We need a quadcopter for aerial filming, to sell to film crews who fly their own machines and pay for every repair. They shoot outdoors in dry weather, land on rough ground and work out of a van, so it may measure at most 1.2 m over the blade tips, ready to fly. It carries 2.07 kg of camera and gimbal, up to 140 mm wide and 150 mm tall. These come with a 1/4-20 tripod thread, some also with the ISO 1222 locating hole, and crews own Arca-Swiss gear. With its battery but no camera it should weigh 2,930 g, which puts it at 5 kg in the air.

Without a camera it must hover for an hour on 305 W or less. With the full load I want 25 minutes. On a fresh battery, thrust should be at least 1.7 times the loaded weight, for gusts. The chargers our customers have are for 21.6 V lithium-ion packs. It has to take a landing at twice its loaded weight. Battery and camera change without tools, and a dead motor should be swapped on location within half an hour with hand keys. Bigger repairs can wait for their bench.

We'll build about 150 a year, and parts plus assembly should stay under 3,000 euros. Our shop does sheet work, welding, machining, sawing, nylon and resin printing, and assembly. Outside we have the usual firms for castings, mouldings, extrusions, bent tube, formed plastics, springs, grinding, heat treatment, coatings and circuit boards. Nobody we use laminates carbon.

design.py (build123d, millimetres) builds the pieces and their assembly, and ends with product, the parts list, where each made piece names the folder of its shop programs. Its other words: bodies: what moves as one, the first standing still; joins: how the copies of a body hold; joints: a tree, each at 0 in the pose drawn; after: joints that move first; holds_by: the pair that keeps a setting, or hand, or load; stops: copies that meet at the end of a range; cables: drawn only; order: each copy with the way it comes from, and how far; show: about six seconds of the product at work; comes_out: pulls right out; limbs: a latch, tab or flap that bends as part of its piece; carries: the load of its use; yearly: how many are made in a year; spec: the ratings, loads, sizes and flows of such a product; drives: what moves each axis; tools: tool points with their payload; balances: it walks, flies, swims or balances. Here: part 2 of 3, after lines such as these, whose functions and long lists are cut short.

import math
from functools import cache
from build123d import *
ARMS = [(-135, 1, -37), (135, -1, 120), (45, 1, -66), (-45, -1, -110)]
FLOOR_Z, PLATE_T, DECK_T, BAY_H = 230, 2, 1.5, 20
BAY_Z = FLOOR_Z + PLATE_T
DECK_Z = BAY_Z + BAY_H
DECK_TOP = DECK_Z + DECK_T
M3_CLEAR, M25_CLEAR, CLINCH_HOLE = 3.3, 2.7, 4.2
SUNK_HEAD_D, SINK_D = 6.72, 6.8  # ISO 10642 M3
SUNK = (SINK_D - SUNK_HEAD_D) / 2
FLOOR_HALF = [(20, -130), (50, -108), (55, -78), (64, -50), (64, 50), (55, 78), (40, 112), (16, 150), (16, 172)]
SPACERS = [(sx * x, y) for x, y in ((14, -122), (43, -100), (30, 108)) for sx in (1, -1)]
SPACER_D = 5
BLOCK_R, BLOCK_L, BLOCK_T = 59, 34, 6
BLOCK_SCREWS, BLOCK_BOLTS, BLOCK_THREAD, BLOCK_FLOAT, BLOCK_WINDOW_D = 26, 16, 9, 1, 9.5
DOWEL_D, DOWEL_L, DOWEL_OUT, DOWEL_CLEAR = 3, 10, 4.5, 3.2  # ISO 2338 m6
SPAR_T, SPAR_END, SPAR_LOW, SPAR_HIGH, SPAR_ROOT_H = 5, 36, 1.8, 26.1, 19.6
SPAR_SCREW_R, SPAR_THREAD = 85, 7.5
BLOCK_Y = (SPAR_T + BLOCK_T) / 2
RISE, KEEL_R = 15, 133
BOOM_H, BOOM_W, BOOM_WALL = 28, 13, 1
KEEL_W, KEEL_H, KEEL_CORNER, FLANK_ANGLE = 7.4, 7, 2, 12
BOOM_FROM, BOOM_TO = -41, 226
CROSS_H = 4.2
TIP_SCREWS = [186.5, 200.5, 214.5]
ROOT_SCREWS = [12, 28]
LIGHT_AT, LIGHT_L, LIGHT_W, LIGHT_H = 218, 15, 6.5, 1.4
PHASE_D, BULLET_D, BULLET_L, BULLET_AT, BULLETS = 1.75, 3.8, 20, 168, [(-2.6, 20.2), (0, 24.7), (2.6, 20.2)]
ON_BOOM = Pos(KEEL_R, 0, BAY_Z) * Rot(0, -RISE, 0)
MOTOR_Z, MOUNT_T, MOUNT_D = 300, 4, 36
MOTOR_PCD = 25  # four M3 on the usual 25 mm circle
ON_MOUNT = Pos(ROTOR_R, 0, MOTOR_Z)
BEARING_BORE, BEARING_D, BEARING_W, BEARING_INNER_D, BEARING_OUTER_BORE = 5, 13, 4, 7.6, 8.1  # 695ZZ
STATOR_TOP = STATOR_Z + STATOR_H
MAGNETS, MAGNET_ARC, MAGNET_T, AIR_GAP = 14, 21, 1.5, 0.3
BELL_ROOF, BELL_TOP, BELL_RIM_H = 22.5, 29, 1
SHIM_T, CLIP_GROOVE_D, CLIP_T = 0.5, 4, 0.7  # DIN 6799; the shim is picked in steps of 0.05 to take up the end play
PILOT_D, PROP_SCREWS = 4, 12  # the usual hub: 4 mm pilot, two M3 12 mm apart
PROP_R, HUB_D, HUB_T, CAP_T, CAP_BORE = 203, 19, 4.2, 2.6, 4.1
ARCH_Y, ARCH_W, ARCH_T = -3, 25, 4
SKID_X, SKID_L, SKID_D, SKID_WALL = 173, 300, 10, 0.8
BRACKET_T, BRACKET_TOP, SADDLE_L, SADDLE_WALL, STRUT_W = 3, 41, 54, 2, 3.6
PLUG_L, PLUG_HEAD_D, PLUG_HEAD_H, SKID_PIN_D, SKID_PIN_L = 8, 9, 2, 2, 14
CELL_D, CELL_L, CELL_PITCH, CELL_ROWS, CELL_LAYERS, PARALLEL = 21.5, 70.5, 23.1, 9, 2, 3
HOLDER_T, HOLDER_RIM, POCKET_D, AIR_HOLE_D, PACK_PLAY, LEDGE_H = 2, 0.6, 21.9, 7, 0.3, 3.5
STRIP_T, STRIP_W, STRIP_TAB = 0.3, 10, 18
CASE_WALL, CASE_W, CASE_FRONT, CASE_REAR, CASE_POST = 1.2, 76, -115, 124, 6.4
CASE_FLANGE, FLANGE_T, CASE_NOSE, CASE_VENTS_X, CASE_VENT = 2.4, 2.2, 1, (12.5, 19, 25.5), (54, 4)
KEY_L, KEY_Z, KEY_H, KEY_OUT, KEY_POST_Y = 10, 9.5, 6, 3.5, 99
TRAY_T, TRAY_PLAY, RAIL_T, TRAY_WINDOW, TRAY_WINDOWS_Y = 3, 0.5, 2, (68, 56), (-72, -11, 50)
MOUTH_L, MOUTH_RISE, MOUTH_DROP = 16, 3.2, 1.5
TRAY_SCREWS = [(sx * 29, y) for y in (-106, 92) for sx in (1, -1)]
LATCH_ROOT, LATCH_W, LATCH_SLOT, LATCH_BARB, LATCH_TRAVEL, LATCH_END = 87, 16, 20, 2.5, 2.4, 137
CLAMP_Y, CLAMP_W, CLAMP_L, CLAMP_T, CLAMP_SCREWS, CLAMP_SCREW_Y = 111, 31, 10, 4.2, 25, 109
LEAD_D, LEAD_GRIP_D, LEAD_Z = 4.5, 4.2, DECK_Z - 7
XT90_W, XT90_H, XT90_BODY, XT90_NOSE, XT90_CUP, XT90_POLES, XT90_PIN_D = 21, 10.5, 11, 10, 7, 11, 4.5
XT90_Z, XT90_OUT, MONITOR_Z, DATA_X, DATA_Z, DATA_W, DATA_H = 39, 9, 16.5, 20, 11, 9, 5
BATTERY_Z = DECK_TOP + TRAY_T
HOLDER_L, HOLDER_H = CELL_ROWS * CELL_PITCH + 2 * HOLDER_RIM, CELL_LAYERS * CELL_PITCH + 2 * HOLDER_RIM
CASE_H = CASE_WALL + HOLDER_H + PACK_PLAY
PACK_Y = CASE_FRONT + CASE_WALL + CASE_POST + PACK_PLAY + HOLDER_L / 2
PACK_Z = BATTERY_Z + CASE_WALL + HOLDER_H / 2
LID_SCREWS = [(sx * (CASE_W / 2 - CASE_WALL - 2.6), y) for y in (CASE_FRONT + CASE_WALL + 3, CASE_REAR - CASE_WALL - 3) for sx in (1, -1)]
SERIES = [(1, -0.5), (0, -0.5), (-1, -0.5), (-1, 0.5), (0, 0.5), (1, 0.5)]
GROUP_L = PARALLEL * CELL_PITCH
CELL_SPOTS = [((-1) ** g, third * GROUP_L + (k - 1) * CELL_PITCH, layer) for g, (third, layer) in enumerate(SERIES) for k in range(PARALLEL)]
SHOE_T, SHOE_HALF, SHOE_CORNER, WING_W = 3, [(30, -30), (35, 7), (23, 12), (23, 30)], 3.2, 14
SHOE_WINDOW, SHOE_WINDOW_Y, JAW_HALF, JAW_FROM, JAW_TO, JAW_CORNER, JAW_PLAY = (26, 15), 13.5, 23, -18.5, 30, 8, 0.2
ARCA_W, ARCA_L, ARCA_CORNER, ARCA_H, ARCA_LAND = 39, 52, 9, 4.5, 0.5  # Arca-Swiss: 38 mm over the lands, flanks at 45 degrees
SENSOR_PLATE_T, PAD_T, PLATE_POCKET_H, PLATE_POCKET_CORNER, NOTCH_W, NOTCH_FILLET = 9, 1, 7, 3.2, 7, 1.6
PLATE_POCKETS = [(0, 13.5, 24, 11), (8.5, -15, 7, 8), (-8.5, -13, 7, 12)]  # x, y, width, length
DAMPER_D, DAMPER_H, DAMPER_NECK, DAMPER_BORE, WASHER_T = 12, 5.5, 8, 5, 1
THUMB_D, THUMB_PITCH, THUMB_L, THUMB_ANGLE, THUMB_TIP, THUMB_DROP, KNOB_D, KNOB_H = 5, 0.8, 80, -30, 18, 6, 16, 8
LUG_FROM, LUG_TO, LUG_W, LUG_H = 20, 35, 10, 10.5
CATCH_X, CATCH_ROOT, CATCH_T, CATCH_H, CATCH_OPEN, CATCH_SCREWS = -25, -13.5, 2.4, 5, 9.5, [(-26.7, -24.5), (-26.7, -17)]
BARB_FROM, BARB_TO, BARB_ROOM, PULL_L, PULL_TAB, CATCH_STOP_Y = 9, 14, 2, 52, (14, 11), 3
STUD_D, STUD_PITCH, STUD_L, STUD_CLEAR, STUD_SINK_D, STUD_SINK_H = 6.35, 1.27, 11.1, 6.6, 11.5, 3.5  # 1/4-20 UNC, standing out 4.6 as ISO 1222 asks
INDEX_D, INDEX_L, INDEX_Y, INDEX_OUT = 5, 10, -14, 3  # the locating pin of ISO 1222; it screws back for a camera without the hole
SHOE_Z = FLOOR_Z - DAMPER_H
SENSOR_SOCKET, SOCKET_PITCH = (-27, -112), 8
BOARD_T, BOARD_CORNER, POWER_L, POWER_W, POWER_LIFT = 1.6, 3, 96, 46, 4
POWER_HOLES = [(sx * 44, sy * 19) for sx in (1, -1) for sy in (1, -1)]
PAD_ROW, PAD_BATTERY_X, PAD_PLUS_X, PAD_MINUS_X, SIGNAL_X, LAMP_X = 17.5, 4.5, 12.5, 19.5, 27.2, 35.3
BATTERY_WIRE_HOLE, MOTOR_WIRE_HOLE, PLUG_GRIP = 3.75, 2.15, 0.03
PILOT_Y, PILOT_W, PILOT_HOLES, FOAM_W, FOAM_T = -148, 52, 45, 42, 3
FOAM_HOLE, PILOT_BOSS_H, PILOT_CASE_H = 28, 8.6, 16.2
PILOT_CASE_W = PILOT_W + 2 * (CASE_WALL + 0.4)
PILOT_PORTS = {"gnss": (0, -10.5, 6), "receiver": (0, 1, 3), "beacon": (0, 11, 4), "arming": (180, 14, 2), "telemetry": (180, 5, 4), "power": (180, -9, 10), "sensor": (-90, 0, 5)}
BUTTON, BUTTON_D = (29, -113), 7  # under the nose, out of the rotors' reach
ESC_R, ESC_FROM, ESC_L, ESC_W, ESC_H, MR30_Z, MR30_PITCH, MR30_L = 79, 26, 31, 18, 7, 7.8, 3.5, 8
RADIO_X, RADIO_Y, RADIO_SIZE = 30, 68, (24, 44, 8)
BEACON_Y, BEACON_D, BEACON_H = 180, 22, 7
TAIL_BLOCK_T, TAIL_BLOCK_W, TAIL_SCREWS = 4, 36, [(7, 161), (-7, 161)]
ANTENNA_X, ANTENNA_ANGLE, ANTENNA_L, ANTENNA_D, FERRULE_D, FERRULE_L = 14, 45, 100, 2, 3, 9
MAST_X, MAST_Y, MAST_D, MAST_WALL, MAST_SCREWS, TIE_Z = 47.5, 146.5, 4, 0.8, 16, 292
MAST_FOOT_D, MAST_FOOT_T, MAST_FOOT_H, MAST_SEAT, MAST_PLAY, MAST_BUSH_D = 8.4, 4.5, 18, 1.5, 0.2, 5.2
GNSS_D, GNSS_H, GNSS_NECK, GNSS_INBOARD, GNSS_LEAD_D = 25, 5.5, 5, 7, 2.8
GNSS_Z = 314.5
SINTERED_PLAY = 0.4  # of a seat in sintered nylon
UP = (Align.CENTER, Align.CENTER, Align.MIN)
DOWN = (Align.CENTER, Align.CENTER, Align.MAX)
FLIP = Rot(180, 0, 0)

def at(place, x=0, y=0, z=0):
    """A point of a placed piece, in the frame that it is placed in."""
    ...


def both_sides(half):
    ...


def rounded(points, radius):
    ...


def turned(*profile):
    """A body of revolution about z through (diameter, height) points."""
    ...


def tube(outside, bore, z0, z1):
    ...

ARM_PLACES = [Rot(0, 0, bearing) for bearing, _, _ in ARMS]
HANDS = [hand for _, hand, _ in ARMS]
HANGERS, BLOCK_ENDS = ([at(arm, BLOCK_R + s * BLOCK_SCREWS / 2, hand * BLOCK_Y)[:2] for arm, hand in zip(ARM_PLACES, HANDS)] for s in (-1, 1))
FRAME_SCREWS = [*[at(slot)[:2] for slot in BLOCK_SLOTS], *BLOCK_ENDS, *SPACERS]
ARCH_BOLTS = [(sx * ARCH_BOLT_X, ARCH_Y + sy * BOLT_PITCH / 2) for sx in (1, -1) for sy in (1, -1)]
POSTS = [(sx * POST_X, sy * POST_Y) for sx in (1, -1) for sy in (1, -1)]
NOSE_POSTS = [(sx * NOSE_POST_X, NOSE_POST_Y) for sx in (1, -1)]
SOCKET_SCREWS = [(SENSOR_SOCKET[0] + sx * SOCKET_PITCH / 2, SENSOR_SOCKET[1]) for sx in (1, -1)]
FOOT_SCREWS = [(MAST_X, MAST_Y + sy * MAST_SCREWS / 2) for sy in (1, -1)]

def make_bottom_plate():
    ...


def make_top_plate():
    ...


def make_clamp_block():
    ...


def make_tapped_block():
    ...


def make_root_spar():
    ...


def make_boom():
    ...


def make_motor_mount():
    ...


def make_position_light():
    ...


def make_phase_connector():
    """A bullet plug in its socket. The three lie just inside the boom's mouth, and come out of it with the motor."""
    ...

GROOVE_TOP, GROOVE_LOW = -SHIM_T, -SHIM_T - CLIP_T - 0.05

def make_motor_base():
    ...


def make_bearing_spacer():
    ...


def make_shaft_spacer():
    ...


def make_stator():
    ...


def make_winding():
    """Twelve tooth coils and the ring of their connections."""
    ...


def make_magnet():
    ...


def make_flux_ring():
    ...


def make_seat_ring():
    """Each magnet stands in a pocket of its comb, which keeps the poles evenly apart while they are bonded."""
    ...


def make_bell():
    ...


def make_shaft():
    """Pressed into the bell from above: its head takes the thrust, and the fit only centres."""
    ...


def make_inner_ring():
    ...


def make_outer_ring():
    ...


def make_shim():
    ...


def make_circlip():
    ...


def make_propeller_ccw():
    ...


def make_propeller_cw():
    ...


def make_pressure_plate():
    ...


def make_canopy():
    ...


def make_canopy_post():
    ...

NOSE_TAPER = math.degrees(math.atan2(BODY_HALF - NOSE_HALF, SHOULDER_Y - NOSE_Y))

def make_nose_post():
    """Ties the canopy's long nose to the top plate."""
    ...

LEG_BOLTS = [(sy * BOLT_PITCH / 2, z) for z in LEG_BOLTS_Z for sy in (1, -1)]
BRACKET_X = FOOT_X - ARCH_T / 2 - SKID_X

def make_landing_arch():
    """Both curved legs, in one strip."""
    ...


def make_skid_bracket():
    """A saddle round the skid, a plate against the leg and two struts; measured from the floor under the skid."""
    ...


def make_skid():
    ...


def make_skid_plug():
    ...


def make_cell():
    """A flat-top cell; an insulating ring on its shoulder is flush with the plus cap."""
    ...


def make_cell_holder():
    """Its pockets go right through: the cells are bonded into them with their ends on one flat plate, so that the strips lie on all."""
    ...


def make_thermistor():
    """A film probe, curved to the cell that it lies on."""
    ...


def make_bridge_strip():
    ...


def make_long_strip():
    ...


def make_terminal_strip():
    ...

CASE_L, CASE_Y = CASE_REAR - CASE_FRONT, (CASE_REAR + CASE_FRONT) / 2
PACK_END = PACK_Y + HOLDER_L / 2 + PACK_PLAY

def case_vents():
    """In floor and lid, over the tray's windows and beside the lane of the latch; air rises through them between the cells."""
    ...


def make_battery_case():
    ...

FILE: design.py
def make_battery_lid():
    with BuildPart() as p:
        with BuildSketch():
            with Locations((0, CASE_Y)):
                RectangleRounded(CASE_W, CASE_L, 3)
            with Locations(*LID_SCREWS):
                Circle(2.4 / 2, mode=Mode.SUBTRACT)
            add(case_vents(), mode=Mode.SUBTRACT)
        extrude(amount=CASE_WALL)
        with Locations((0, PACK_END, 0)):
            Box(CASE_W - 2 * (CASE_WALL + TRAY_PLAY), CASE_WALL, LEDGE_H, align=(Align.CENTER, Align.MIN, Align.MAX))
    return p.part


def lead_grooves():
    with BuildSketch() as s:
        with GridLocations(2 * PAD_BATTERY_X, 0, 2, 1):
            Circle(LEAD_GRIP_D / 2)
    return s.sketch


def make_battery_tray():
    """Two rails, a front stop and a latch tongue that a thumb presses down. A bridge under the tongue stops it, and grips the battery leads."""
    slot = CASE_W / 2 + CASE_FLANGE + TRAY_PLAY
    front, lip, throat = CASE_FRONT - RAIL_T, TRAY_T + FLANGE_T + TRAY_PLAY, CASE_REAR - MOUTH_L
    with BuildPart() as p:
        with BuildSketch(Plane.YZ):
            Polygon((front, 0), (CASE_REAR, 0), (CASE_REAR, lip + RAIL_T + MOUTH_RISE), (throat, lip + RAIL_T), (front, lip + RAIL_T), align=None)
        extrude(amount=slot + RAIL_T, both=True)
        with Locations((slot + RAIL_T, KEY_POST_Y, lip)):  # the post that meets the key of a reversed battery
            Box(RAIL_T + CASE_FLANGE, KEY_L, TRAY_T + KEY_Z + KEY_H - lip, align=(Align.MAX, Align.CENTER, Align.MIN))
        with BuildSketch(Plane.YZ):  # the mouth opens up and down, so that a battery riding on the barb is led in
            Polygon((CASE_FRONT, TRAY_T), (CASE_REAR - MOUTH_L / 2, TRAY_T), (CASE_REAR, TRAY_T - MOUTH_DROP), (CASE_REAR, lip + MOUTH_RISE), (throat, lip), (CASE_FRONT, lip), align=None)
        extrude(amount=slot, both=True, mode=Mode.SUBTRACT)
        with BuildSketch(Plane.XY.offset(TRAY_T)):  # and the rails flare sideways
            Polygon(*both_sides([(CASE_W / 2 + TRAY_PLAY, CASE_FRONT), (CASE_W / 2 + TRAY_PLAY, CASE_REAR - MOUTH_L / 2), (slot, CASE_REAR)]), align=None)
        extrude(amount=lip + RAIL_T + MOUTH_RISE, mode=Mode.SUBTRACT)
        with BuildSketch():
            with Locations(*[(0, y) for y in TRAY_WINDOWS_Y]):
                RectangleRounded(*TRAY_WINDOW, 5)
            with Locations((0, LATCH_ROOT)):
                Rectangle(LATCH_SLOT, CASE_L, align=(Align.CENTER, Align.MIN))
        extrude(amount=TRAY_T, mode=Mode.SUBTRACT)
        with BuildSketch(Plane.YZ):
            barb = CASE_REAR + TRAY_PLAY
            Polygon((LATCH_ROOT, 0), (LATCH_END, 0), (LATCH_END, TRAY_T - 0.5), (barb + 8, TRAY_T - 0.5), (barb + 2, TRAY_T + LATCH_BARB),
                    (barb, TRAY_T + LATCH_BARB), (barb, TRAY_T), (LATCH_ROOT, TRAY_T), align=None)
        extrude(amount=LATCH_W / 2, both=True)
        with BuildSketch(Plane.XZ.offset(-CLAMP_Y)):
            Rectangle(CLAMP_W, DECK_TOP - LEAD_Z, align=(Align.CENTER, Align.MAX))
            Rectangle(LATCH_SLOT, LATCH_TRAVEL, align=(Align.CENTER, Align.MAX), mode=Mode.SUBTRACT)
            with Locations((0, LEAD_Z - DECK_TOP)):
                add(lead_grooves(), mode=Mode.SUBTRACT)
        extrude(amount=CLAMP_L / 2, both=True)
        with Locations((0, CLAMP_SCREW_Y, LEAD_Z - DECK_TOP)), GridLocations(CLAMP_SCREWS, 0, 2, 1):
            Cylinder(1.7 / 2, 7, align=UP, mode=Mode.SUBTRACT)
        with Locations(*[(x, y) for x, y in FRAME_SCREWS + HANGERS if abs(x) < slot + 5 and y > front]):
            Cylinder(7.4 / 2, 2, align=UP, mode=Mode.SUBTRACT)
        with Locations(*[(x, y, TRAY_T) for x, y in TRAY_SCREWS]):
            CounterSinkHole(M3_CLEAR / 2, SINK_D / 2, TRAY_T, counter_sink_angle=90)
    return p.part


def make_lead_clamp():
    """Takes the pull on the battery plug off the solder joints."""
    with BuildPart() as p:
        with BuildSketch(Plane.XZ):
            Rectangle(CLAMP_W, CLAMP_T, align=(Align.CENTER, Align.MAX))
            add(lead_grooves(), mode=Mode.SUBTRACT)
        extrude(amount=CLAMP_L / 2, both=True)
        with Locations((0, CLAMP_SCREW_Y - CLAMP_Y)), GridLocations(CLAMP_SCREWS, 0, 2, 1):
            Cylinder(2.4 / 2, CLAMP_T, align=DOWN, mode=Mode.SUBTRACT)
    return p.part


def make_battery_monitor():
    """Its data socket looks out through the case's rear wall."""
    inward, outward = (Align.CENTER, Align.MAX, Align.CENTER), (Align.CENTER, Align.MIN, Align.CENTER)
    with BuildPart() as p:
        Box(56, 1.6, 26, align=inward)
        with Locations((0, -1.6, -6)), GridLocations(9, 0, 4, 1):
            Box(7, 2.4, 9, align=inward)
        with Locations((0, -1.6, 8.5)):
            Box(20, 4.5, 5, align=inward)
        with Locations((DATA_X, 0, DATA_Z - MONITOR_Z)):
            Box(DATA_W, 4.5, DATA_H, align=outward)
            with Locations((0, 0.5)):
                Box(DATA_W - 1.6, 4, DATA_H - 1.6, align=outward, mode=Mode.SUBTRACT)
    return p.part


def make_data_plug():
    with BuildPart() as p:
        Box(DATA_W, DATA_H, 6, align=UP)
        Box(DATA_W - 1.6 + PLUG_GRIP, DATA_H - 1.6 + PLUG_GRIP, 3.8, align=DOWN)
    return p.part


def xt90_body(start, length):
    with BuildPart() as p:
        with BuildSketch(Plane.XY.offset(start)):
            RectangleRounded(XT90_W, XT90_H, 2)
        extrude(amount=length)
    return p.part


def xt90_nose(more=0):
    """Keyed by two chamfered corners, with the bores of the two contacts."""
    with BuildSketch() as s:
        Rectangle(XT90_W - 2.4 + more, XT90_H - 2.4 + more)
        chamfer(s.vertices().group_by(Axis.X)[0], 1.8)
        with GridLocations(XT90_POLES, 0, 2, 1):
            Circle(XT90_PIN_D / 2, mode=Mode.SUBTRACT)
    return s.sketch


def make_battery_socket():
    """The female half, so that the battery's live contacts are sleeved."""
    with BuildPart() as p:
        add(xt90_body(-XT90_BODY, XT90_BODY))
        extrude(xt90_nose(PLUG_GRIP), amount=XT90_NOSE)
        with Locations((0, 0, -XT90_BODY)), GridLocations(XT90_POLES, 0, 2, 1):
            Cylinder(3, XT90_CUP, align=DOWN)
    return p.part


def make_battery_plug():
    with BuildPart() as p:
        add(xt90_body(0, XT90_NOSE + XT90_BODY))
        extrude(xt90_nose(), amount=XT90_NOSE + 0.2, mode=Mode.SUBTRACT)
    return p.part


# ---------------------------------------------------------------- sensor mount; shoe and catch are measured from the shoe's upper face
NECK_W, NECK_L, NECK_CORNER = ARCA_W - 2 * ARCA_H, ARCA_L - 2 * ARCA_H, ARCA_CORNER - ARCA_H
THUMB_AXIS = Rot(0, 0, THUMB_ANGLE)
BARB_NOTCH_Y, BARB_NOTCH_W = (BARB_FROM + BARB_TO + BARB_ROOM - 1) / 2, BARB_TO - BARB_FROM + BARB_ROOM + 1
CATCH_STOP = at(Pos(CATCH_X, CATCH_ROOT) * Rot(0, 0, CATCH_OPEN), -(CATCH_T + DOWEL_D) / 2, CATCH_STOP_Y - CATCH_ROOT)[:2]


def shoe_outline():
    with BuildSketch() as s:
        Polygon(*both_sides(SHOE_HALF), align=None)
        for x, y in HANGERS:
            SlotCenterPoint((x / 2, y / 2), (x, y), WING_W)
        fillet([v for v in s.vertices() if abs(v.Y) <= JAW_TO + 0.01], SHOE_CORNER)
    return s.sketch


def lug_outline():
    """Carries the thumb screw's thread."""
    with BuildSketch() as s:
        with Locations(THUMB_AXIS * Pos((LUG_FROM + LUG_TO) / 2, 0)):
            RectangleRounded(LUG_TO - LUG_FROM, LUG_W, SHOE_CORNER)
    return s.sketch


def jaws_outline():
    with BuildSketch() as s:
        with Locations((0, (JAW_FROM + JAW_TO) / 2)):
            Rectangle(2 * JAW_HALF, JAW_TO - JAW_FROM)
        with Locations(THUMB_AXIS):
            Rectangle(LUG_TO, LUG_W, align=(Align.MIN, Align.CENTER))
        fillet(s.vertices(), SHOE_CORNER)
    return s.sketch


def shoe_windows():
    with BuildSketch() as s:
        with GridLocations(0, 2 * SHOE_WINDOW_Y, 1, 2):
            RectangleRounded(*SHOE_WINDOW, SHOE_CORNER)
    return s.sketch


def make_sensor_shoe():
    """The plate slides in from the front. The thumb screw drives it into the right and rear jaws, whose flanks draw it up against the roof."""
    with BuildPart() as p:
        extrude(jaws_outline().moved(Pos(0, 0, -SHOE_T)), amount=-ARCA_H)
        with BuildSketch(Plane.XY.offset(-SHOE_T)):
            with Locations((JAW_PLAY / 2, ARCA_L / 2)):
                RectangleRounded(ARCA_W + JAW_PLAY, 2 * ARCA_L, JAW_CORNER, align=(Align.CENTER, Align.MAX))
        extrude(amount=ARCA_H, dir=(0, 0, -1), taper=45, mode=Mode.SUBTRACT)
        with Locations((-JAW_HALF, BARB_NOTCH_Y, -SHOE_T)):
            Box(JAW_HALF, BARB_NOTCH_W, ARCA_H, align=DOWN, mode=Mode.SUBTRACT)
        extrude(lug_outline().moved(Pos(0, 0, -SHOE_T - ARCA_H)), amount=SHOE_T + ARCA_H - LUG_H)
        with Locations(THUMB_AXIS * Pos(0, 0, -THUMB_DROP)):
            Cylinder(THUMB_D / 2, LUG_TO + 1, rotation=(0, 90, 180), align=UP, mode=Mode.SUBTRACT)
        with BuildSketch():
            add(shoe_outline())
            add(shoe_windows(), mode=Mode.SUBTRACT)
            with Locations(*HANGERS):
                Circle(DAMPER_NECK / 2, mode=Mode.SUBTRACT)
            with Locations(*CATCH_SCREWS):
                Circle(2.5 / 2, mode=Mode.SUBTRACT)
            with Locations(CATCH_STOP):
                Circle(DOWEL_D / 2, mode=Mode.SUBTRACT)
        extrude(amount=-SHOE_T)
    return p.part


def plate_notches():
    """For the tip of the thumb screw, and for the barb of the catch."""
    with BuildSketch() as s:
        with Locations(THUMB_AXIS * Pos(THUMB_TIP, 0)):
            RectangleRounded(12, NOTCH_W, NOTCH_FILLET, align=(Align.MIN, Align.CENTER))
        with Locations((-NECK_W / 2 + 0.5, BARB_NOTCH_Y)):
            RectangleRounded(12, BARB_NOTCH_W, NOTCH_FILLET, align=(Align.MAX, Align.CENTER))
    return s.sketch


def plate_pockets():
    with BuildSketch() as s:
        for x, y, width, length in PLATE_POCKETS:
            with Locations((x, y)):
                RectangleRounded(width, length, PLATE_POCKET_CORNER)
    return s.sketch


def make_sensor_plate():
    """Screwed onto the camera at the bench. In the shoe, the roof lies over the screw's head, so that it can't back out."""
    with BuildPart() as p:
        with BuildSketch():
            RectangleRounded(ARCA_W - 2 * ARCA_LAND, ARCA_L - 2 * ARCA_LAND, ARCA_CORNER - ARCA_LAND)
        extrude(amount=-ARCA_H)
        chamfer(p.faces().sort_by(Axis.Z)[0].edges(), ARCA_H - ARCA_LAND)
        with BuildSketch():
            RectangleRounded(NECK_W, NECK_L, NECK_CORNER)
        extrude(amount=-SENSOR_PLATE_T)
        extrude(plate_notches(), amount=-SENSOR_PLATE_T, mode=Mode.SUBTRACT)
        extrude(plate_pockets(), amount=-PLATE_POCKET_H, mode=Mode.SUBTRACT)
        CounterBoreHole(STUD_CLEAR / 2, STUD_SINK_D / 2, STUD_SINK_H)
        with Locations((0, INDEX_Y)):
            Hole(INDEX_D / 2)
    return p.part


def make_camera_pad():
    """Grips the camera's base; its small hole keeps the screw in the plate."""
    with BuildPart() as p:
        with BuildSketch():
            RectangleRounded(NECK_W - 2, NECK_L - 2, NECK_CORNER)
            Circle(STUD_D / 2 - 0.15, mode=Mode.SUBTRACT)
            with Locations((0, INDEX_Y)):
                Circle(INDEX_D / 2 + 0.25, mode=Mode.SUBTRACT)
        extrude(amount=PAD_T)
    return p.part


def make_sensor_catch():
    """It snaps into the plate's notch and holds it whatever the thumb screw does, until a finger pulls the tab outward."""
    tip, free = -NECK_W / 2 - SINTERED_PLAY, Plane.XY.offset(-SHOE_T - SINTERED_PLAY)
    pull = Pos(CATCH_X, (BARB_FROM + BARB_TO) / 2) * THUMB_AXIS * Rot(0, 0, 180)
    with BuildPart() as p:
        with BuildSketch(Plane.XY.offset(-SHOE_T)):
            with Locations((CATCH_SCREWS[0][0], CATCH_ROOT)):
                RectangleRounded(6.6, 14.5, 0.8, align=(Align.CENTER, Align.MAX))
            with Locations(*CATCH_SCREWS):
                Circle(M25_CLEAR / 2, mode=Mode.SUBTRACT)
        extrude(amount=-CATCH_H)
        with BuildSketch(free):
            with Locations((CATCH_X, CATCH_ROOT - 1)):
                Rectangle(CATCH_T, BARB_TO - CATCH_ROOT + 1, align=(Align.CENTER, Align.MIN))
            Polygon((CATCH_X, BARB_FROM), (tip - ARCA_H + ARCA_LAND, BARB_FROM), (tip, BARB_TO - 1), (tip, BARB_TO), (CATCH_X, BARB_TO), align=None)
            with Locations(pull):
                Rectangle(PULL_L, 3, align=(Align.MIN, Align.CENTER))
        extrude(amount=SINTERED_PLAY - CATCH_H)
        with Locations(pull * Pos(PULL_L, 0, -SHOE_T - CATCH_H / 2)):
            Box(2, *PULL_TAB)
    return p.part


def make_thumb_screw():
    """Long enough to bring its knob out beside the widest camera."""
    with BuildPart() as p:
        add(turned((0, -THUMB_L), (THUMB_D - 1.2, -THUMB_L), (THUMB_D, 0.6 - THUMB_L), (THUMB_D, 0), (KNOB_D, 0), (KNOB_D, KNOB_H - 1), (KNOB_D - 2, KNOB_H), (0, KNOB_H)))
        with PolarLocations(KNOB_D / 2 + 1, 10):
            Cylinder(2, KNOB_H, align=UP, mode=Mode.SUBTRACT)
    return p.part


def make_damper():
    """One above and one below the shoe, on a sleeve; the screw through them holds the shoe even if they tear."""
    return turned((DAMPER_BORE, -SHOE_T / 2), (DAMPER_NECK, -SHOE_T / 2), (DAMPER_NECK, 0), (DAMPER_D, 0), (DAMPER_D, DAMPER_H), (DAMPER_BORE, DAMPER_H))


def make_damper_sleeve():
    return tube(DAMPER_BORE, 3.2, -SHOE_T - DAMPER_H, DAMPER_H)


def make_damper_washer():
    return tube(DAMPER_D, 3.2, 0, WASHER_T)


def make_sensor_socket():
    with BuildPart() as p:
        Box(15, 12, 15, align=UP)
        with Locations((0, -6, 10)):
            Box(12, 12, 6, mode=Mode.SUBTRACT)
        with GridLocations(SOCKET_PITCH, 0, 2, 1):
            Cylinder(2.5 / 2, 5, align=UP, mode=Mode.SUBTRACT)
    return p.part


# ---------------------------------------------------------------- electronics
def make_power_board():
    with BuildPart() as p:
        with BuildSketch():
            RectangleRounded(POWER_L, POWER_W, BOARD_CORNER)
            with Locations(*POWER_HOLES):
                Circle(3.2 / 2, mode=Mode.SUBTRACT)
            with Locations((0, PAD_ROW)), GridLocations(2 * PAD_BATTERY_X, 0, 2, 1):
                Circle(BATTERY_WIRE_HOLE / 2, mode=Mode.SUBTRACT)
            for x in (PAD_PLUS_X, PAD_MINUS_X):
                with GridLocations(2 * x, 2 * PAD_ROW, 2, 2):
                    Circle(MOTOR_WIRE_HOLE / 2, mode=Mode.SUBTRACT)
        extrude(amount=BOARD_T)
    return p.part


def make_flight_controller():
    with BuildPart() as p:
        with BuildSketch():
            RectangleRounded(PILOT_W, PILOT_W, BOARD_CORNER)
            with GridLocations(PILOT_HOLES, PILOT_HOLES, 2, 2):
                Circle(2.7 / 2, mode=Mode.SUBTRACT)
        extrude(amount=BOARD_T)
    return p.part


def make_controller_case():
    """Its walls end short of the lid, so that the lid's posts clamp the board."""
    with BuildPart() as p:
        with BuildSketch():
            RectangleRounded(PILOT_CASE_W, PILOT_CASE_W, 5)
        extrude(amount=PILOT_CASE_H - 0.4)
        with BuildSketch(Plane.XY.offset(CASE_WALL)):
            RectangleRounded(PILOT_CASE_W - 2 * CASE_WALL, PILOT_CASE_W - 2 * CASE_WALL, 5 - CASE_WALL)
        extrude(amount=PILOT_CASE_H, mode=Mode.SUBTRACT)
        with GridLocations(PILOT_HOLES + 1.5, PILOT_HOLES + 1.5, 2, 2):
            Cylinder(4.2, PILOT_BOSS_H, align=UP)
        with Locations((0, 0, 0.8)), GridLocations(PILOT_HOLES, PILOT_HOLES, 2, 2):
            Cylinder(1.7 / 2, PILOT_BOSS_H, align=UP, mode=Mode.SUBTRACT)
        for side, length in ((0, 36), (180, 37), (-90, 11)):
            with Locations(Rot(0, 0, side) * Pos(PILOT_CASE_W / 2, 0, PILOT_BOSS_H + BOARD_T)):
                Box(3 * CASE_WALL, length, PILOT_CASE_H, align=UP, mode=Mode.SUBTRACT)
    return p.part


def make_controller_lid():
    with BuildPart() as p:
        with BuildSketch():
            RectangleRounded(PILOT_CASE_W, PILOT_CASE_W, 5)
            with GridLocations(0, 5, 1, 3):  # vents for the barometer
                SlotOverall(20, 1.6, mode=Mode.SUBTRACT)
        extrude(amount=CASE_WALL)
        with GridLocations(PILOT_HOLES, PILOT_HOLES, 2, 2):
            Cylinder(5.2 / 2, PILOT_CASE_H - PILOT_BOSS_H - BOARD_T, align=DOWN)
            Cylinder(2.4 / 2, 2 * PILOT_CASE_H, mode=Mode.SUBTRACT)
    return p.part


def make_foam_pad():
    with BuildPart() as p:
        with BuildSketch():
            RectangleRounded(FOAM_W, FOAM_W, 4)
            Circle(FOAM_HOLE / 2, mode=Mode.SUBTRACT)
        extrude(amount=FOAM_T)
    return p.part


def mr30_face(less=0):
    with BuildSketch() as s:
        SlotOverall(2 * MR30_PITCH + 5 - less, 5.4 - less, rotation=90)
    return s.sketch


def make_speed_controller():
    """A board on a heat spreader, with its motor socket at x = 0."""
    with BuildPart() as p:
        Box(ESC_L, ESC_W, 3.6, align=(Align.MIN, Align.CENTER, Align.MIN))
        with Locations((9, 0, 0)):
            Box(ESC_L - 10, ESC_W - 2, ESC_H, align=(Align.MIN, Align.CENTER, Align.MIN))
        with BuildSketch(Plane.YZ):
            with Locations((0, MR30_Z)):
                add(mr30_face())
        extrude(amount=7.5)
        with BuildSketch(Plane.YZ):
            with Locations((0, MR30_Z)):
                add(mr30_face(1.6))
        extrude(amount=5, mode=Mode.SUBTRACT)
    return p.part


def make_motor_plug():
    with BuildPart() as p:
        with BuildSketch(Plane.YZ):
            add(mr30_face())
        extrude(amount=-MR30_L)
        with BuildSketch(Plane.YZ):
            add(mr30_face(1.6 - PLUG_GRIP))
        extrude(amount=4.8)
    return p.part


def make_radio():
    with BuildPart() as p:
        Box(*RADIO_SIZE, align=DOWN)
        fillet(p.edges().filter_by(Axis.Z), 3)
        chamfer(p.faces().sort_by(Axis.Z)[0].edges(), 1)
    return p.part


ANTENNA_PLACES = [Pos(s * ANTENNA_X, BEACON_Y, FLOOR_Z - TAIL_BLOCK_T) * Rot(0, -s * ANTENNA_ANGLE, 0) for s in (1, -1)]


def make_tail_block():
    """Holds the antennas and the status light; measured from the plate's underside."""
    end = FLOOR_HALF[-1][1] + 0.2
    with BuildPart() as p:
        with BuildSketch():
            add(rounded(both_sides([(13, 154), (TAIL_BLOCK_W / 2, end - 2), (TAIL_BLOCK_W / 2, BEACON_Y + BEACON_D / 2)]), 3))
            with Locations(*TAIL_SCREWS):
                Circle(M3_CLEAR / 2, mode=Mode.SUBTRACT)
        extrude(amount=-TAIL_BLOCK_T)
        with BuildSketch(Plane.XZ.offset(-end)):
            Polygon(*both_sides([(TAIL_BLOCK_W / 2 - 1, 0), (11, 5)]), align=None)
        extrude(amount=-16)
        with Locations(*[Pos(0, 0, -FLOOR_Z) * place for place in ANTENNA_PLACES]):
            Cylinder((FERRULE_D + SINTERED_PLAY) / 2, 4 * FERRULE_L, mode=Mode.SUBTRACT)
    return p.part


def make_antenna():
    return turned((0, -ANTENNA_L), (ANTENNA_D, -ANTENNA_L), (ANTENNA_D, -3), (FERRULE_D, -2), (FERRULE_D, FERRULE_L), (0, FERRULE_L))


def make_status_light():
    with BuildPart() as p:
        Cylinder(BEACON_D / 2, BEACON_H, align=DOWN)
        fillet(p.faces().sort_by(Axis.Z)[0].edges(), 6)
    return p.part


def make_mast_foot():
    """Its spigot centres it in the top plate."""
    seat = MAST_D + MAST_PLAY
    with BuildPart() as p:
        with BuildSketch():
            SlotCenterToCenter(MAST_SCREWS, MAST_FOOT_D, rotation=90)
            with GridLocations(0, MAST_SCREWS, 1, 2):
                Circle(M25_CLEAR / 2, mode=Mode.SUBTRACT)
        extrude(amount=MAST_FOOT_T)
        Cylinder(MAST_FOOT_D / 2 - 0.1, MAST_FOOT_H, align=UP)
        Cylinder(MAST_BUSH_D / 2, DECK_T + 1, align=DOWN)
        chamfer(p.faces().sort_by(Axis.Z)[0].edges(), 0.3)
        add(turned((0, -MAST_FOOT_H), (2, -MAST_FOOT_H), (2, MAST_SEAT), (seat, MAST_SEAT), (seat, MAST_FOOT_H - 0.5), (seat + 1, MAST_FOOT_H), (0, MAST_FOOT_H)), mode=Mode.SUBTRACT)
    return p.part


MAST_L = GNSS_Z + 1 - DECK_TOP - MAST_SEAT


def make_mast():
    return tube(MAST_D, MAST_D - 2 * MAST_WALL, 0, MAST_L)


def make_satellite_receiver():
    """Measured from its socket for the mast, which lies off its middle."""
    with BuildPart() as p:
        with Locations((-GNSS_INBOARD, 0, 1)):
            Cylinder(GNSS_D / 2, GNSS_H - 1, align=UP)
        fillet(p.faces().sort_by(Axis.Z)[-1].edges(), 2.5)
        add(turned((MAST_D + 0.1, -GNSS_NECK), (6.5, -GNSS_NECK), (8, 1), (MAST_D + 0.1, 1)))
    return p.part


def make_cable_tie():
    """Round the mast and the receiver's lead."""
    reach = (MAST_D + GNSS_LEAD_D) / 2
    with BuildPart() as p:
        with BuildSketch():
            with Locations((0, (reach - 0.6) / 2)):
                SlotCenterToCenter(reach - 0.6, MAST_D + 1.6, rotation=90)
            with Locations((MAST_D / 2, reach / 2)):
                Rectangle(3.5, 4, align=(Align.MIN, Align.CENTER))
            with Locations((0, (reach - 0.6) / 2)):
                SlotCenterToCenter(reach - 0.6, MAST_D, rotation=90, mode=Mode.SUBTRACT)
        extrude(amount=2.5)
    return p.part


def make_arming_button():
    return turned((0, -9), (6, -9), (6, -6), (BUTTON_D, -6), (BUTTON_D, 0), (10, 0), (10, 1.5), (5.5, 1.5), (5.5, 4), (0, 4))


# ---------------------------------------------------------------- standard parts
BUTTON_HEADS = {2.5: (4.7, 1.4, 1.5), 3: (5.7, 1.65, 2), STUD_D: (11.1, 3.35, 4)}  # ISO 7380 and ASME B18.3: head, its height, key
CAP_HEADS = {2.5: (4.5, 2.5, 2), 3: (5.5, 3, 2.5)}  # ISO 4762
NUTS = {2.5: (5, 2), 3: (5.5, 2.4), 7: (10, 2)}
NUT_COLLARS = {2.5: (4.7, 4, 2.75), 3: (5.2, 4.4, 4)}  # ISO 10511: the collar's foot and top, height of the whole nut


def screw(d, length, head, key):
    with BuildPart() as p:
        add(turned((0, -length), (0.77 * d, -length), (d, 0.12 * d - length), *head, (0, head[-1][1])))
        with BuildSketch(Plane.XY.offset(head[-1][1])):
            RegularPolygon(key / 2, 6, major_radius=False)
        extrude(amount=-0.4 * d, mode=Mode.SUBTRACT)
    return p.part


def make_button_screw(d, length):
    wide, high, key = BUTTON_HEADS[d]
    return screw(d, length, [(d, 0), (wide, 0), (wide, 0.15 * high), (0.91 * wide, 0.4 * high), (0.7 * wide, 0.76 * high), (0.44 * wide, high)], key)


def make_cap_screw(d, length):
    wide, high, key = CAP_HEADS[d]
    return screw(d, length, [(d, 0), (wide, 0), (wide, 0.9 * high), (0.9 * wide, high)], key)


def make_sunk_screw(length):
    return screw(3, length, [(3, (3 - SUNK_HEAD_D) / 2), (SUNK_HEAD_D, 0)], 2)


def make_tapping_screw(length):
    with BuildPart() as p:
        add(turned((0, -length), (0.4, -length), (2.2, 1.76 - length), (2.2, 0), (4.2, 0), (4.2, 1.06), (2.8, 1.83), (0, 1.83)))
        with Locations((0, 0, 1.83)), PolarLocations(0, 2, 0, 180):
            Box(2, 0.5, 1, align=DOWN, mode=Mode.SUBTRACT)
    return p.part


def make_set_screw(d, length):
    return screw(d, length, [(d, 0)], d / 2)


def make_dowel():
    return turned((0, 0), (DOWEL_D - 0.6, 0), (DOWEL_D, 0.3), (DOWEL_D, DOWEL_L - 0.3), (DOWEL_D - 0.6, DOWEL_L), (0, DOWEL_L))


def make_nut(d):
    with BuildPart() as p:
        with BuildSketch():
            RegularPolygon(NUTS[d][0] / 2, 6, major_radius=False)
            Circle(d / 2, mode=Mode.SUBTRACT)
        extrude(amount=NUTS[d][1])
    return p.part


def make_lock_nut(d):
    foot, top, high = NUT_COLLARS[d]
    with BuildPart() as p:
        add(make_nut(d))
        add(turned((d, NUTS[d][1]), (foot, NUTS[d][1]), (top, high), (d, high)))
    return p.part


def make_spring_pin():
    with BuildPart() as p:
        add(turned((1.2, 0), (SKID_PIN_D - 0.3, 0), (SKID_PIN_D, 0.4), (SKID_PIN_D, SKID_PIN_L - 0.4), (SKID_PIN_D - 0.3, SKID_PIN_L), (1.2, SKID_PIN_L)))
        Box(SKID_PIN_D, 0.2, SKID_PIN_L, align=(Align.MIN, Align.CENTER, Align.MIN), mode=Mode.SUBTRACT)
    return p.part


def make_plate_spacer():
    return tube(SPACER_D, 3, 0, BAY_H)


def make_board_spacer():
    return tube(6, 3.2, 0, POWER_LIFT)


def make_clinch_nut():
    return turned((3, -0.9), (CLINCH_HOLE, -0.9), (CLINCH_HOLE, 0), (6.3, 0), (6.3, 1.5), (3, 1.5))


def make_insert():
    return tube(4, 3, -6, 0)


# ---------------------------------------------------------------- places
LEFT = [1 if at(arm, 1)[0] > 0 else -1 for arm in ARM_PLACES]
BOOMS = [arm * ON_BOOM for arm in ARM_PLACES]
MOTORS = [arm * ON_MOUNT for arm in ARM_PLACES]
ROTORS = [motor * Rot(0, 0, blade - bearing) for motor, (bearing, _, blade) in zip(MOTORS, ARMS)]
ESCS = [arm * Pos(ESC_R, hand * ESC_FROM, BAY_Z) * Rot(0, 0, hand * 90) for arm, hand in zip(ARM_PLACES, HANDS)]
BEARING_ZS = [0, STATOR_TOP - BEARING_W]
SKIDS = [Pos(0, ARCH_Y) * Rot(0, 0, turn) * Pos(SKID_X, 0) for turn in (0, 180)]
PACK = Pos(0, PACK_Y, PACK_Z)
BATTERY_PORT = Pos(0, CASE_REAR + XT90_OUT, BATTERY_Z + XT90_Z) * Rot(-90, 0, 0)
DATA_PORT = Pos(DATA_X, CASE_REAR - CASE_WALL + 4.5, BATTERY_Z + DATA_Z) * Rot(-90, 0, 0)
MONITOR = Pos(0, CASE_REAR - CASE_WALL, BATTERY_Z + MONITOR_Z)
SHOE = Pos(0, 0, SHOE_Z)
SENSOR_PLATE = SHOE * Pos(0, 0, -SHOE_T)
SEAT = SENSOR_PLATE * Pos(0, 0, -SENSOR_PLATE_T - PAD_T)
THUMB = SHOE * THUMB_AXIS * Pos(THUMB_TIP, 0, -THUMB_DROP) * Rot(0, 90, 0)
PILOT = Pos(0, PILOT_Y, DECK_TOP + FOAM_T)
POWER_Z = BAY_Z + POWER_LIFT
POWER_TOP = POWER_Z + BOARD_T


def below(x, y):
    """Under the bottom plate, looking down."""
    return Pos(x, y, FLOOR_Z) * FLIP


def sideways(side):
    """Turns z to +y (1) or -y (-1)."""
    return Rot(-90 * side, 0, 0)


def pack_side(side, y, layer):
    """On the left (1) or right (-1) ends of the cells; x runs aft, z outward."""
    return PACK * Plane((side * CELL_L / 2, y, layer * CELL_PITCH), x_dir=(0, 1, 0), z_dir=(side, 0, 0)).location


CELLS = [pack_side(-plus, y, layer) * FLIP for plus, y, layer in CELL_SPOTS]
PROBED = CELL_SPOTS.index((1, 0, 0.5))  # the middle of the pack, where it is hottest
PROBE = pack_side(1, *CELL_SPOTS[PROBED][1:]) * Pos(0, 0, -CELL_L / 2) * Rot(0, 0, -90)
# Strip: its place, and the groups of cells that it is welded to
BRIDGE_STRIPS = [(pack_side(1, -GROUP_L, 0), (2, 3))]
LONG_STRIPS = [(pack_side(side, side * GROUP_L / 2, SERIES[g][1]), (g, g + 1)) for side, g in ((1, 0), (-1, 1), (-1, 3), (1, 4))]
TERMINAL_STRIPS = [(pack_side(-1, GROUP_L, SERIES[g][1]), (g,)) for g in (0, 5)]

if __name__ == "__main__":
    m3x6, m3x8, m3x12, m3x25 = (make_button_screw(3, length) for length in (6, 8, 12, 25))
    m25x6, m25x8, m25x10 = (make_button_screw(2.5, length) for length in (6, 8, 10))
    root_bolt, arch_bolt, leg_bolt = make_cap_screw(3, 16), make_cap_screw(3, 12), make_cap_screw(2.5, 12)
    prop_screw, tray_screw, lid_screw, case_screw = make_sunk_screw(12), make_sunk_screw(8), make_tapping_screw(9.5), make_tapping_screw(16)
    nut3, nut25, skid_pin, spacer, board_spacer, insert = make_lock_nut(3), make_lock_nut(2.5), make_spring_pin(), make_plate_spacer(), make_board_spacer(), make_insert()
    clamp_block, tapped_block, spar, boom, mount, lamp = make_clamp_block(), make_tapped_block(), make_root_spar(), make_boom(), make_motor_mount(), make_position_light()

    base, sleeve, stator, winding, inner_ring, outer_ring = make_motor_base(), make_bearing_spacer(), make_stator(), make_winding(), make_inner_ring(), make_outer_ring()
    bell, flux_ring, seat_ring, magnet, shaft, shim, circlip = make_bell(), make_flux_ring(), make_seat_ring(), make_magnet(), make_shaft(), make_shim(), make_circlip()
    shaft_spacer, clinch_nut, dowel, bullet, nose_post = make_shaft_spacer(), make_clinch_nut(), make_dowel(), make_phase_connector(), make_nose_post()
    ccw, cw, cap, post = make_propeller_ccw(), make_propeller_cw(), make_pressure_plate(), make_canopy_post()
    bracket, skid, skid_plug = make_skid_bracket(), make_skid(), make_skid_plug()
    cell, holder, bridge, long_strip, terminal = make_cell(), make_cell_holder(), make_bridge_strip(), make_long_strip(), make_terminal_strip()
    esc, motor_plug, radio, antenna = make_speed_controller(), make_motor_plug(), make_radio(), make_antenna()
    damper, damper_sleeve, damper_washer = make_damper(), make_damper_sleeve(), make_damper_washer()
    assembly = Compound(children=[
        Pos(0, 0, FLOOR_Z) * make_bottom_plate(),  # Bottom plate-1
        Pos(0, 0, DECK_Z) * make_top_plate(),  # Top plate-1
        *[Pos(x, y, BAY_Z) * spacer for x, y in SPACERS],  # Plate spacer
        *[below(x, y) * m3x8 for x, y in FRAME_SCREWS],  # Bottom screw
        *[Pos(x, y, DECK_TOP) * m3x6 for x, y in FRAME_SCREWS + HANGERS],  # Top screw
        *[arm * Pos(BLOCK_R, -h * BLOCK_Y, BAY_Z) * clamp_block for arm, h in zip(ARM_PLACES, HANDS)],  # Clamp block
        *[arm * Pos(BLOCK_R, h * BLOCK_Y, BAY_Z) * tapped_block for arm, h in zip(ARM_PLACES, HANDS)],  # Tapped block
        *[arm * Pos(BLOCK_R, h * (SPAR_T / 2 - DOWEL_OUT), BAY_Z + BAY_H / 2) * sideways(h) * dowel for arm, h in zip(ARM_PLACES, HANDS)],  # Root dowel
        *[arm * Pos(0, 0, BAY_Z) * spar for arm in ARM_PLACES],  # Root spar
        *[arm * Pos(BLOCK_R + s * BLOCK_BOLTS / 2, -h * (SPAR_T / 2 + BLOCK_T), BAY_Z + BAY_H / 2) * sideways(-h) * root_bolt for arm, h in zip(ARM_PLACES, HANDS) for s in (1, -1)],  # Root bolt
        *[arm * below(SPAR_SCREW_R, 0) * m25x8 for arm in ARM_PLACES],  # Spar screw
        *[place * boom for place in BOOMS],  # Boom
        *[place * Pos(along, s * KEEL_W / 2, CROSS_H) * sideways(s) * m25x6 for place, s in zip(BOOMS, LEFT) for along in ROOT_SCREWS],  # Boom screw
        *[place * Pos(along, -s * KEEL_W / 2, CROSS_H) * sideways(-s) * m25x6 for place, s in zip(BOOMS, LEFT) for along in TIP_SCREWS],  # Mount screw
        *[place * Pos(LIGHT_AT, 0) * lamp for place in BOOMS],  # Position light
        *[place * Pos(BULLET_AT, y, z) * Rot(0, 90, 0) * bullet for place in BOOMS for y, z in BULLETS],  # Phase connector
        *[place * mount for place in MOTORS],  # Motor mount
        *[place * Rot(0, 0, 45 + 90 * k) * Pos(MOTOR_PCD / 2, 0, -MOUNT_T) * FLIP * m3x8 for place in MOTORS for k in range(4)],  # Motor screw
        *[place * base for place in MOTORS],  # Motor base
        *[place * sleeve for place in MOTORS],  # Bearing spacer
        *[place * Pos(0, 0, z) * outer_ring for place in MOTORS for z in BEARING_ZS],  # Bearing outer ring
        *[place * Pos(0, 0, z) * inner_ring for place in MOTORS for z in BEARING_ZS],  # Bearing inner ring
        *[place * stator for place in MOTORS],  # Stator
        *[place * winding for place in MOTORS],  # Winding
        *[place * shaft for place in ROTORS],  # Shaft
        *[place * shaft_spacer for place in ROTORS],  # Shaft spacer
        *[place * Pos(0, 0, -SHIM_T) * shim for place in ROTORS],  # Shim
        *[place * Pos(0, 0, GROOVE_TOP - CLIP_T) * circlip for place in ROTORS],  # Circlip
        *[place * bell for place in ROTORS],  # Bell
        *[place * flux_ring for place in ROTORS],  # Flux ring
        *[place * seat_ring for place in ROTORS],  # Seat ring
        *[place * Rot(0, 0, 360 * k / MAGNETS) * magnet for place in ROTORS for k in range(MAGNETS)],  # Magnet
        *[place * Pos(0, 0, BELL_TOP) * ccw for place, hand in zip(ROTORS, HANDS) if hand > 0],  # Propeller CCW
        *[place * Pos(0, 0, BELL_TOP) * cw for place, hand in zip(ROTORS, HANDS) if hand < 0],  # Propeller CW
        *[place * Pos(0, 0, BELL_TOP + HUB_T) * cap for place in ROTORS],  # Pressure plate
        *[place * Pos(s * PROP_SCREWS / 2, 0, BELL_TOP + HUB_T + CAP_T - SUNK) * prop_screw for place in ROTORS for s in (1, -1)],  # Propeller screw
        Pos(0, 0, BAY_Z) * make_canopy(),  # Canopy-1
        *[Pos(x, y, BAY_Z) * Rot(0, 0, 0 if x > 0 else 180) * post for x, y in POSTS],  # Canopy post
        *[Pos(x, y, BAY_Z) * FLIP * insert for x, y in POSTS],  # Post insert
        *[below(x, y) * m3x8 for x, y in POSTS],  # Canopy screw
        *[Pos(x, y, DECK_TOP) * Rot(0, 0, -NOSE_TAPER if x > 0 else 180 + NOSE_TAPER) * nose_post for x, y in NOSE_POSTS],  # Nose post
        *[Pos(x, y, DECK_TOP) * FLIP * insert for x, y in NOSE_POSTS],  # Nose insert
        *[Pos(x, y, DECK_Z) * FLIP * m3x6 for x, y in NOSE_POSTS],  # Nose screw
        Pos(0, ARCH_Y) * make_landing_arch(),  # Landing arch-1
        *[Pos(x, y, FLOOR_Z - ARCH_T) * FLIP * arch_bolt for x, y in ARCH_BOLTS],  # Arch bolt
        *[Pos(x, y, BAY_Z) * nut3 for x, y in ARCH_BOLTS],  # Arch nut
        *[place * bracket for place in SKIDS],  # Skid bracket
        *[place * Pos(BRACKET_X + ARCH_T, y, z) * Rot(0, 90, 0) * leg_bolt for place in SKIDS for y, z in LEG_BOLTS],  # Leg bolt
        *[place * Pos(BRACKET_X - BRACKET_T, y, z) * Rot(0, -90, 0) * nut25 for place in SKIDS for y, z in LEG_BOLTS],  # Leg nut
        *[place * Pos(0, 0, SKID_D / 2) * sideways(1) * skid for place in SKIDS],  # Skid
        *[place * Pos(-SKID_PIN_L / 2, 0, SKID_D / 2) * Rot(0, 90, 0) * skid_pin for place in SKIDS],  # Skid pin
        *[place * Pos(0, s * SKID_L / 2, SKID_D / 2) * sideways(s) * skid_plug for place in SKIDS for s in (1, -1)],  # Skid plug
        Pos(0, 0, DECK_TOP) * make_battery_tray(),  # Battery tray-1
        *[Pos(x, y, BATTERY_Z - SUNK) * tray_screw for x, y in TRAY_SCREWS],  # Tray screw
        *[Pos(x, y, DECK_Z) * FLIP * clinch_nut for x, y in TRAY_SCREWS],  # Tray nut
        Pos(0, CLAMP_Y, LEAD_Z) * make_lead_clamp(),  # Lead clamp-1
        *[Pos(s * CLAMP_SCREWS / 2, CLAMP_SCREW_Y, LEAD_Z - CLAMP_T) * FLIP * lid_screw for s in (1, -1)],  # Clamp screw
        Pos(0, 0, BATTERY_Z) * make_battery_case(),  # Battery case-1
        Pos(0, 0, BATTERY_Z + CASE_H) * make_battery_lid(),  # Battery lid-1
        *[Pos(x, y, BATTERY_Z + CASE_H + CASE_WALL) * lid_screw for x, y in LID_SCREWS],  # Lid screw
        *[place * cell for place in CELLS],  # Cell
        *[pack_side(s, 0, 0) * Pos(0, 0, -HOLDER_T) * holder for s in (1, -1)],  # Cell holder
        PROBE * make_thermistor(),  # Thermistor-1
        *[place * bridge for place, _ in BRIDGE_STRIPS],  # Bridge strip
        *[place * long_strip for place, _ in LONG_STRIPS],  # Long strip
        *[place * terminal for place, _ in TERMINAL_STRIPS],  # Terminal strip
        MONITOR * make_battery_monitor(),  # Battery monitor-1
        BATTERY_PORT * make_battery_socket(),  # Battery socket-1
        BATTERY_PORT * make_battery_plug(),  # Battery plug-1
        DATA_PORT * make_data_plug(),  # Data plug-1
        SHOE * make_sensor_shoe(),  # Sensor shoe-1
        *[SHOE * Pos(x, y) * side * damper for side in (Pos(), Pos(0, 0, -SHOE_T) * FLIP) for x, y in HANGERS],  # Damper
        *[SHOE * Pos(x, y) * damper_sleeve for x, y in HANGERS],  # Damper sleeve
        *[SHOE * Pos(x, y, -SHOE_T - DAMPER_H) * FLIP * damper_washer for x, y in HANGERS],  # Damper washer
        *[SHOE * Pos(x, y, -SHOE_T - DAMPER_H - WASHER_T) * FLIP * m3x25 for x, y in HANGERS],  # Shoe screw
        SHOE * make_sensor_catch(),  # Sensor catch-1
        *[SHOE * Pos(x, y, -SHOE_T - CATCH_H) * FLIP * m25x8 for x, y in CATCH_SCREWS],  # Catch screw
        SHOE * Pos(*CATCH_STOP) * FLIP * dowel,  # Catch stop-1
        THUMB * Pos(0, 0, THUMB_L) * make_thumb_screw(),  # Thumb screw-1
        SENSOR_PLATE * make_sensor_plate(),  # Sensor plate-1
        SEAT * make_camera_pad(),  # Camera pad-1
        SENSOR_PLATE * Pos(0, 0, -STUD_SINK_H) * make_button_screw(STUD_D, STUD_L),  # Tripod screw-1
        SEAT * Pos(0, INDEX_Y, INDEX_L - INDEX_OUT) * make_set_screw(INDEX_D, INDEX_L),  # Locating pin-1
        Pos(*SENSOR_SOCKET, BAY_Z) * make_sensor_socket(),  # Sensor socket-1
        *[below(x, y) * m25x6 for x, y in SOCKET_SCREWS],  # Socket screw
        Pos(0, 0, POWER_Z) * make_power_board(),  # Power board-1
        *[Pos(x, y, BAY_Z) * board_spacer for x, y in POWER_HOLES],  # Board spacer
        *[below(x, y) * m3x12 for x, y in POWER_HOLES],  # Board screw
        *[Pos(x, y, POWER_TOP) * nut3 for x, y in POWER_HOLES],  # Board nut
        *[place * esc for place in ESCS],  # Speed controller
        *[place * Pos(0, 0, MR30_Z) * motor_plug for place in ESCS],  # Motor plug
        PILOT * Pos(0, 0, -FOAM_T) * make_foam_pad(),  # Foam pad-1
        PILOT * make_controller_case(),  # Controller case-1
        PILOT * Pos(0, 0, PILOT_BOSS_H) * make_flight_controller(),  # Flight controller-1
        PILOT * Pos(0, 0, PILOT_CASE_H) * make_controller_lid(),  # Controller lid-1
        *[PILOT * Pos(sx * PILOT_HOLES / 2, sy * PILOT_HOLES / 2, PILOT_CASE_H + CASE_WALL) * case_screw for sx in (1, -1) for sy in (1, -1)],  # Controller screw
        Pos(RADIO_X, RADIO_Y, FLOOR_Z) * radio,  # Control receiver-1
        Pos(-RADIO_X, RADIO_Y, FLOOR_Z) * radio,  # Telemetry radio-1
        Pos(0, 0, FLOOR_Z) * make_tail_block(),  # Tail block-1
        *[Pos(x, y, FLOOR_Z - TAIL_BLOCK_T) * FLIP * m3x12 for x, y in TAIL_SCREWS],  # Tail screw
        *[Pos(x, y, BAY_Z) * nut3 for x, y in TAIL_SCREWS],  # Tail nut
        *[place * antenna for place in ANTENNA_PLACES],  # Antenna
        Pos(0, BEACON_Y, FLOOR_Z - TAIL_BLOCK_T) * make_status_light(),  # Status light-1
        Pos(MAST_X, MAST_Y, DECK_TOP) * make_mast_foot(),  # Mast foot-1
        *[Pos(x, y, DECK_TOP + MAST_FOOT_T) * m25x10 for x, y in FOOT_SCREWS],  # Foot screw
        *[Pos(x, y, DECK_Z) * FLIP * nut25 for x, y in FOOT_SCREWS],  # Foot nut
        Pos(MAST_X, MAST_Y, DECK_TOP + MAST_SEAT) * make_mast(),  # Mast-1
        Pos(MAST_X, MAST_Y, GNSS_Z) * make_satellite_receiver(),  # Satellite receiver-1
        Pos(MAST_X, MAST_Y, TIE_Z) * make_cable_tie(),  # Cable tie-1
        below(*BUTTON) * make_arming_button(),  # Arming button-1
        Pos(*BUTTON, BAY_Z) * make_nut(BUTTON_D),  # Button nut-1
    ])


# ---------------------------------------------------------------- wiring
def lead(d, finish, *corners):
    """A cable on the frame through these corners, each rounded to three diameters or more."""
    points = [Vector(c) for c in corners]
    ways = [(b - a).normalized() for a, b in zip(points, points[1:])]
    through = [(points[0], ways[0])]
    for corner, u, v in zip(points[1:], ways, ways[1:]):
        turn, radius = math.radians(u.get_angle(v)), 3.1 * d
        back = max(radius * math.tan(turn / 2), d / 2)
        through.append((corner - u * back, u))
        if turn > 0.8:
            through.append((corner + (v - u).normalized() * radius * (1 / math.cos(turn / 2) - 1), (u + v).normalized()))
        through.append((corner + v * back, v))
    through.append((points[-1], ways[-1]))
    return {"d": d, "finish": finish, "through": [["frame", [round(c, 2) for c in p], [round(c, 3) for c in w]] for p, w in through]}


def pair(d, plus, *corners):
    """Two cores side by side."""
    return [lead(d, finish, *(Vector(c) + Vector(1, 1, 1) * s * d / 2.8 for c in corners)) for s, finish in ((1, plus), (-1, "black plastic"))]


def arm_leads(arm, hand, boom, motor, esc):
    sx, sy = (math.copysign(1, c) for c in at(arm, 1)[:2])
    beside, middle, under = SPAR_T / 2 + 1.3, BOOM_H - BOOM_W / 2, BOOM_WALL + 0.55
    leads = []
    for k, (y, z) in enumerate(BULLETS, -1):
        height, pin = middle + 1.9 * k, BAY_Z + MR30_Z + MR30_PITCH * k
        leads.append(lead(PHASE_D, "black plastic", at(motor, -13.4, 2.3 * k, 5), at(motor, -17.6, 2.3 * k, 2), at(boom, BULLET_AT + BULLET_L + 3, y, z), at(boom, BULLET_AT + BULLET_L / 2, y, z),
                          at(boom, 150, y, z), at(boom, 110, y, height), at(boom, 90, y, height), at(boom, 50, hand * beside, height),
                          at(arm, ESC_R, hand * beside, BAY_Z + height / math.cos(math.radians(RISE)) - (KEEL_R - ESC_R) * math.tan(math.radians(RISE))),
                          at(arm, ESC_R, hand * (ESC_FROM - MR30_L), pin)))
    for x, along, finish in ((PAD_PLUS_X, 27, "red rubber"), (PAD_MINUS_X, 19, "black rubber")):
        leads.append(lead(2.9, finish, at(esc, along, 0, ESC_H + 1.4), (sx * x, sy * 62, POWER_TOP + 4.5), (sx * x, sy * 30, POWER_TOP + 4.5), (sx * x, sy * PAD_ROW, POWER_TOP + 1.4)))
    leads += pair(0.9, "white plastic", at(esc, 12, 0, ESC_H + 0.7), (sx * 25, sy * 66, DECK_Z - 4.5), (sx * 19, sy * 33, DECK_Z - 4.5),
                  (sx * SIGNAL_X, sy * PAD_ROW, DECK_Z - 4.5), (sx * SIGNAL_X, sy * PAD_ROW, POWER_TOP + 4))
    for k, finish in ((0.42, "red plastic"), (-0.42, "black plastic")):
        leads.append(lead(0.8, finish, at(boom, LIGHT_AT + 1.2, k, 0), at(boom, LIGHT_AT - 1, k, under), at(boom, 165, k, under), at(boom, 120, k, 13), at(boom, 80, k, 13),
                          at(boom, 50, -hand * beside, middle + k), at(boom, BOOM_FROM - 3, -hand * beside, middle + k), at(arm, 77, -hand * 11, DECK_Z - 4 + k),
                          at(arm, 48, -hand * 11, DECK_Z - 4 + k), (sx * LAMP_X + 2 * k, sy * PAD_ROW, DECK_Z - 4 + k), (sx * LAMP_X + 2 * k, sy * PAD_ROW, POWER_TOP + 4)))
    return leads


def port(name, out=0):
    """The mouth of a socket of the flight controller, or a point so far in front of it."""
    side, along, _ = PILOT_PORTS[name]
    return at(PILOT * Rot(0, 0, side), PILOT_W / 2 + out, along, PILOT_BOSS_H + BOARD_T + 2.2)


def aft(name, x, z):
    """From a side socket of the flight controller back along the battery."""
    mouth = port(name)
    return [mouth, (x, mouth[1], mouth[2]), (x, -66, z)]


def battery_leads():
    tab_x, room_y, side_x = -CELL_L / 2 - STRIP_T + 0.4, PACK_Y + HOLDER_L / 2 + 4, CELL_L / 2 + STRIP_T + 0.5
    (_, cup_y, cup_z), (_, monitor_y, monitor_z) = at(BATTERY_PORT, 0, 0, 2 - XT90_BODY - XT90_CUP), at(MONITOR, 0, -1.6)
    upper, lower, cup_x = PACK_Z + CELL_PITCH / 2, PACK_Z - CELL_PITCH / 2, XT90_POLES / 2 + 2
    leads = [lead(3.5, "red rubber", (tab_x, room_y, upper), (-23, room_y, upper), (-cup_x, cup_y, cup_z)),
             lead(3.5, "black rubber", (tab_x, room_y, lower), (-26, room_y + 3, lower), (-22, monitor_y - 0.5, monitor_z - 6)),
             lead(3.5, "black rubber", (23, monitor_y - 1.8, monitor_z + 5), (19, cup_y, cup_z - 2), (cup_x, cup_y, cup_z))]
    for k, (place, _) in enumerate(BRIDGE_STRIPS + LONG_STRIPS + TERMINAL_STRIPS[1:]):
        x, y, z = at(place, CELL_PITCH)
        x, high = math.copysign(side_x, x), PACK_Z - 2.4 + 0.8 * k
        leads.append(lead(0.6, "white plastic", (x, y, z), (x, y + 6, high), (x, room_y + 4, high), (math.copysign(2 + k, x), room_y + 4, high),
                          (math.copysign(2 + k, x), monitor_y - 4.5, monitor_z + 8.5)))
    for x in (0.5, -0.5):
        leads.append(lead(0.6, "black plastic", (x, PACK_Y + 2.5, PACK_Z + 0.4), (x, room_y, PACK_Z), (x, monitor_y - 4.5, monitor_z + 8.5)))
    return leads
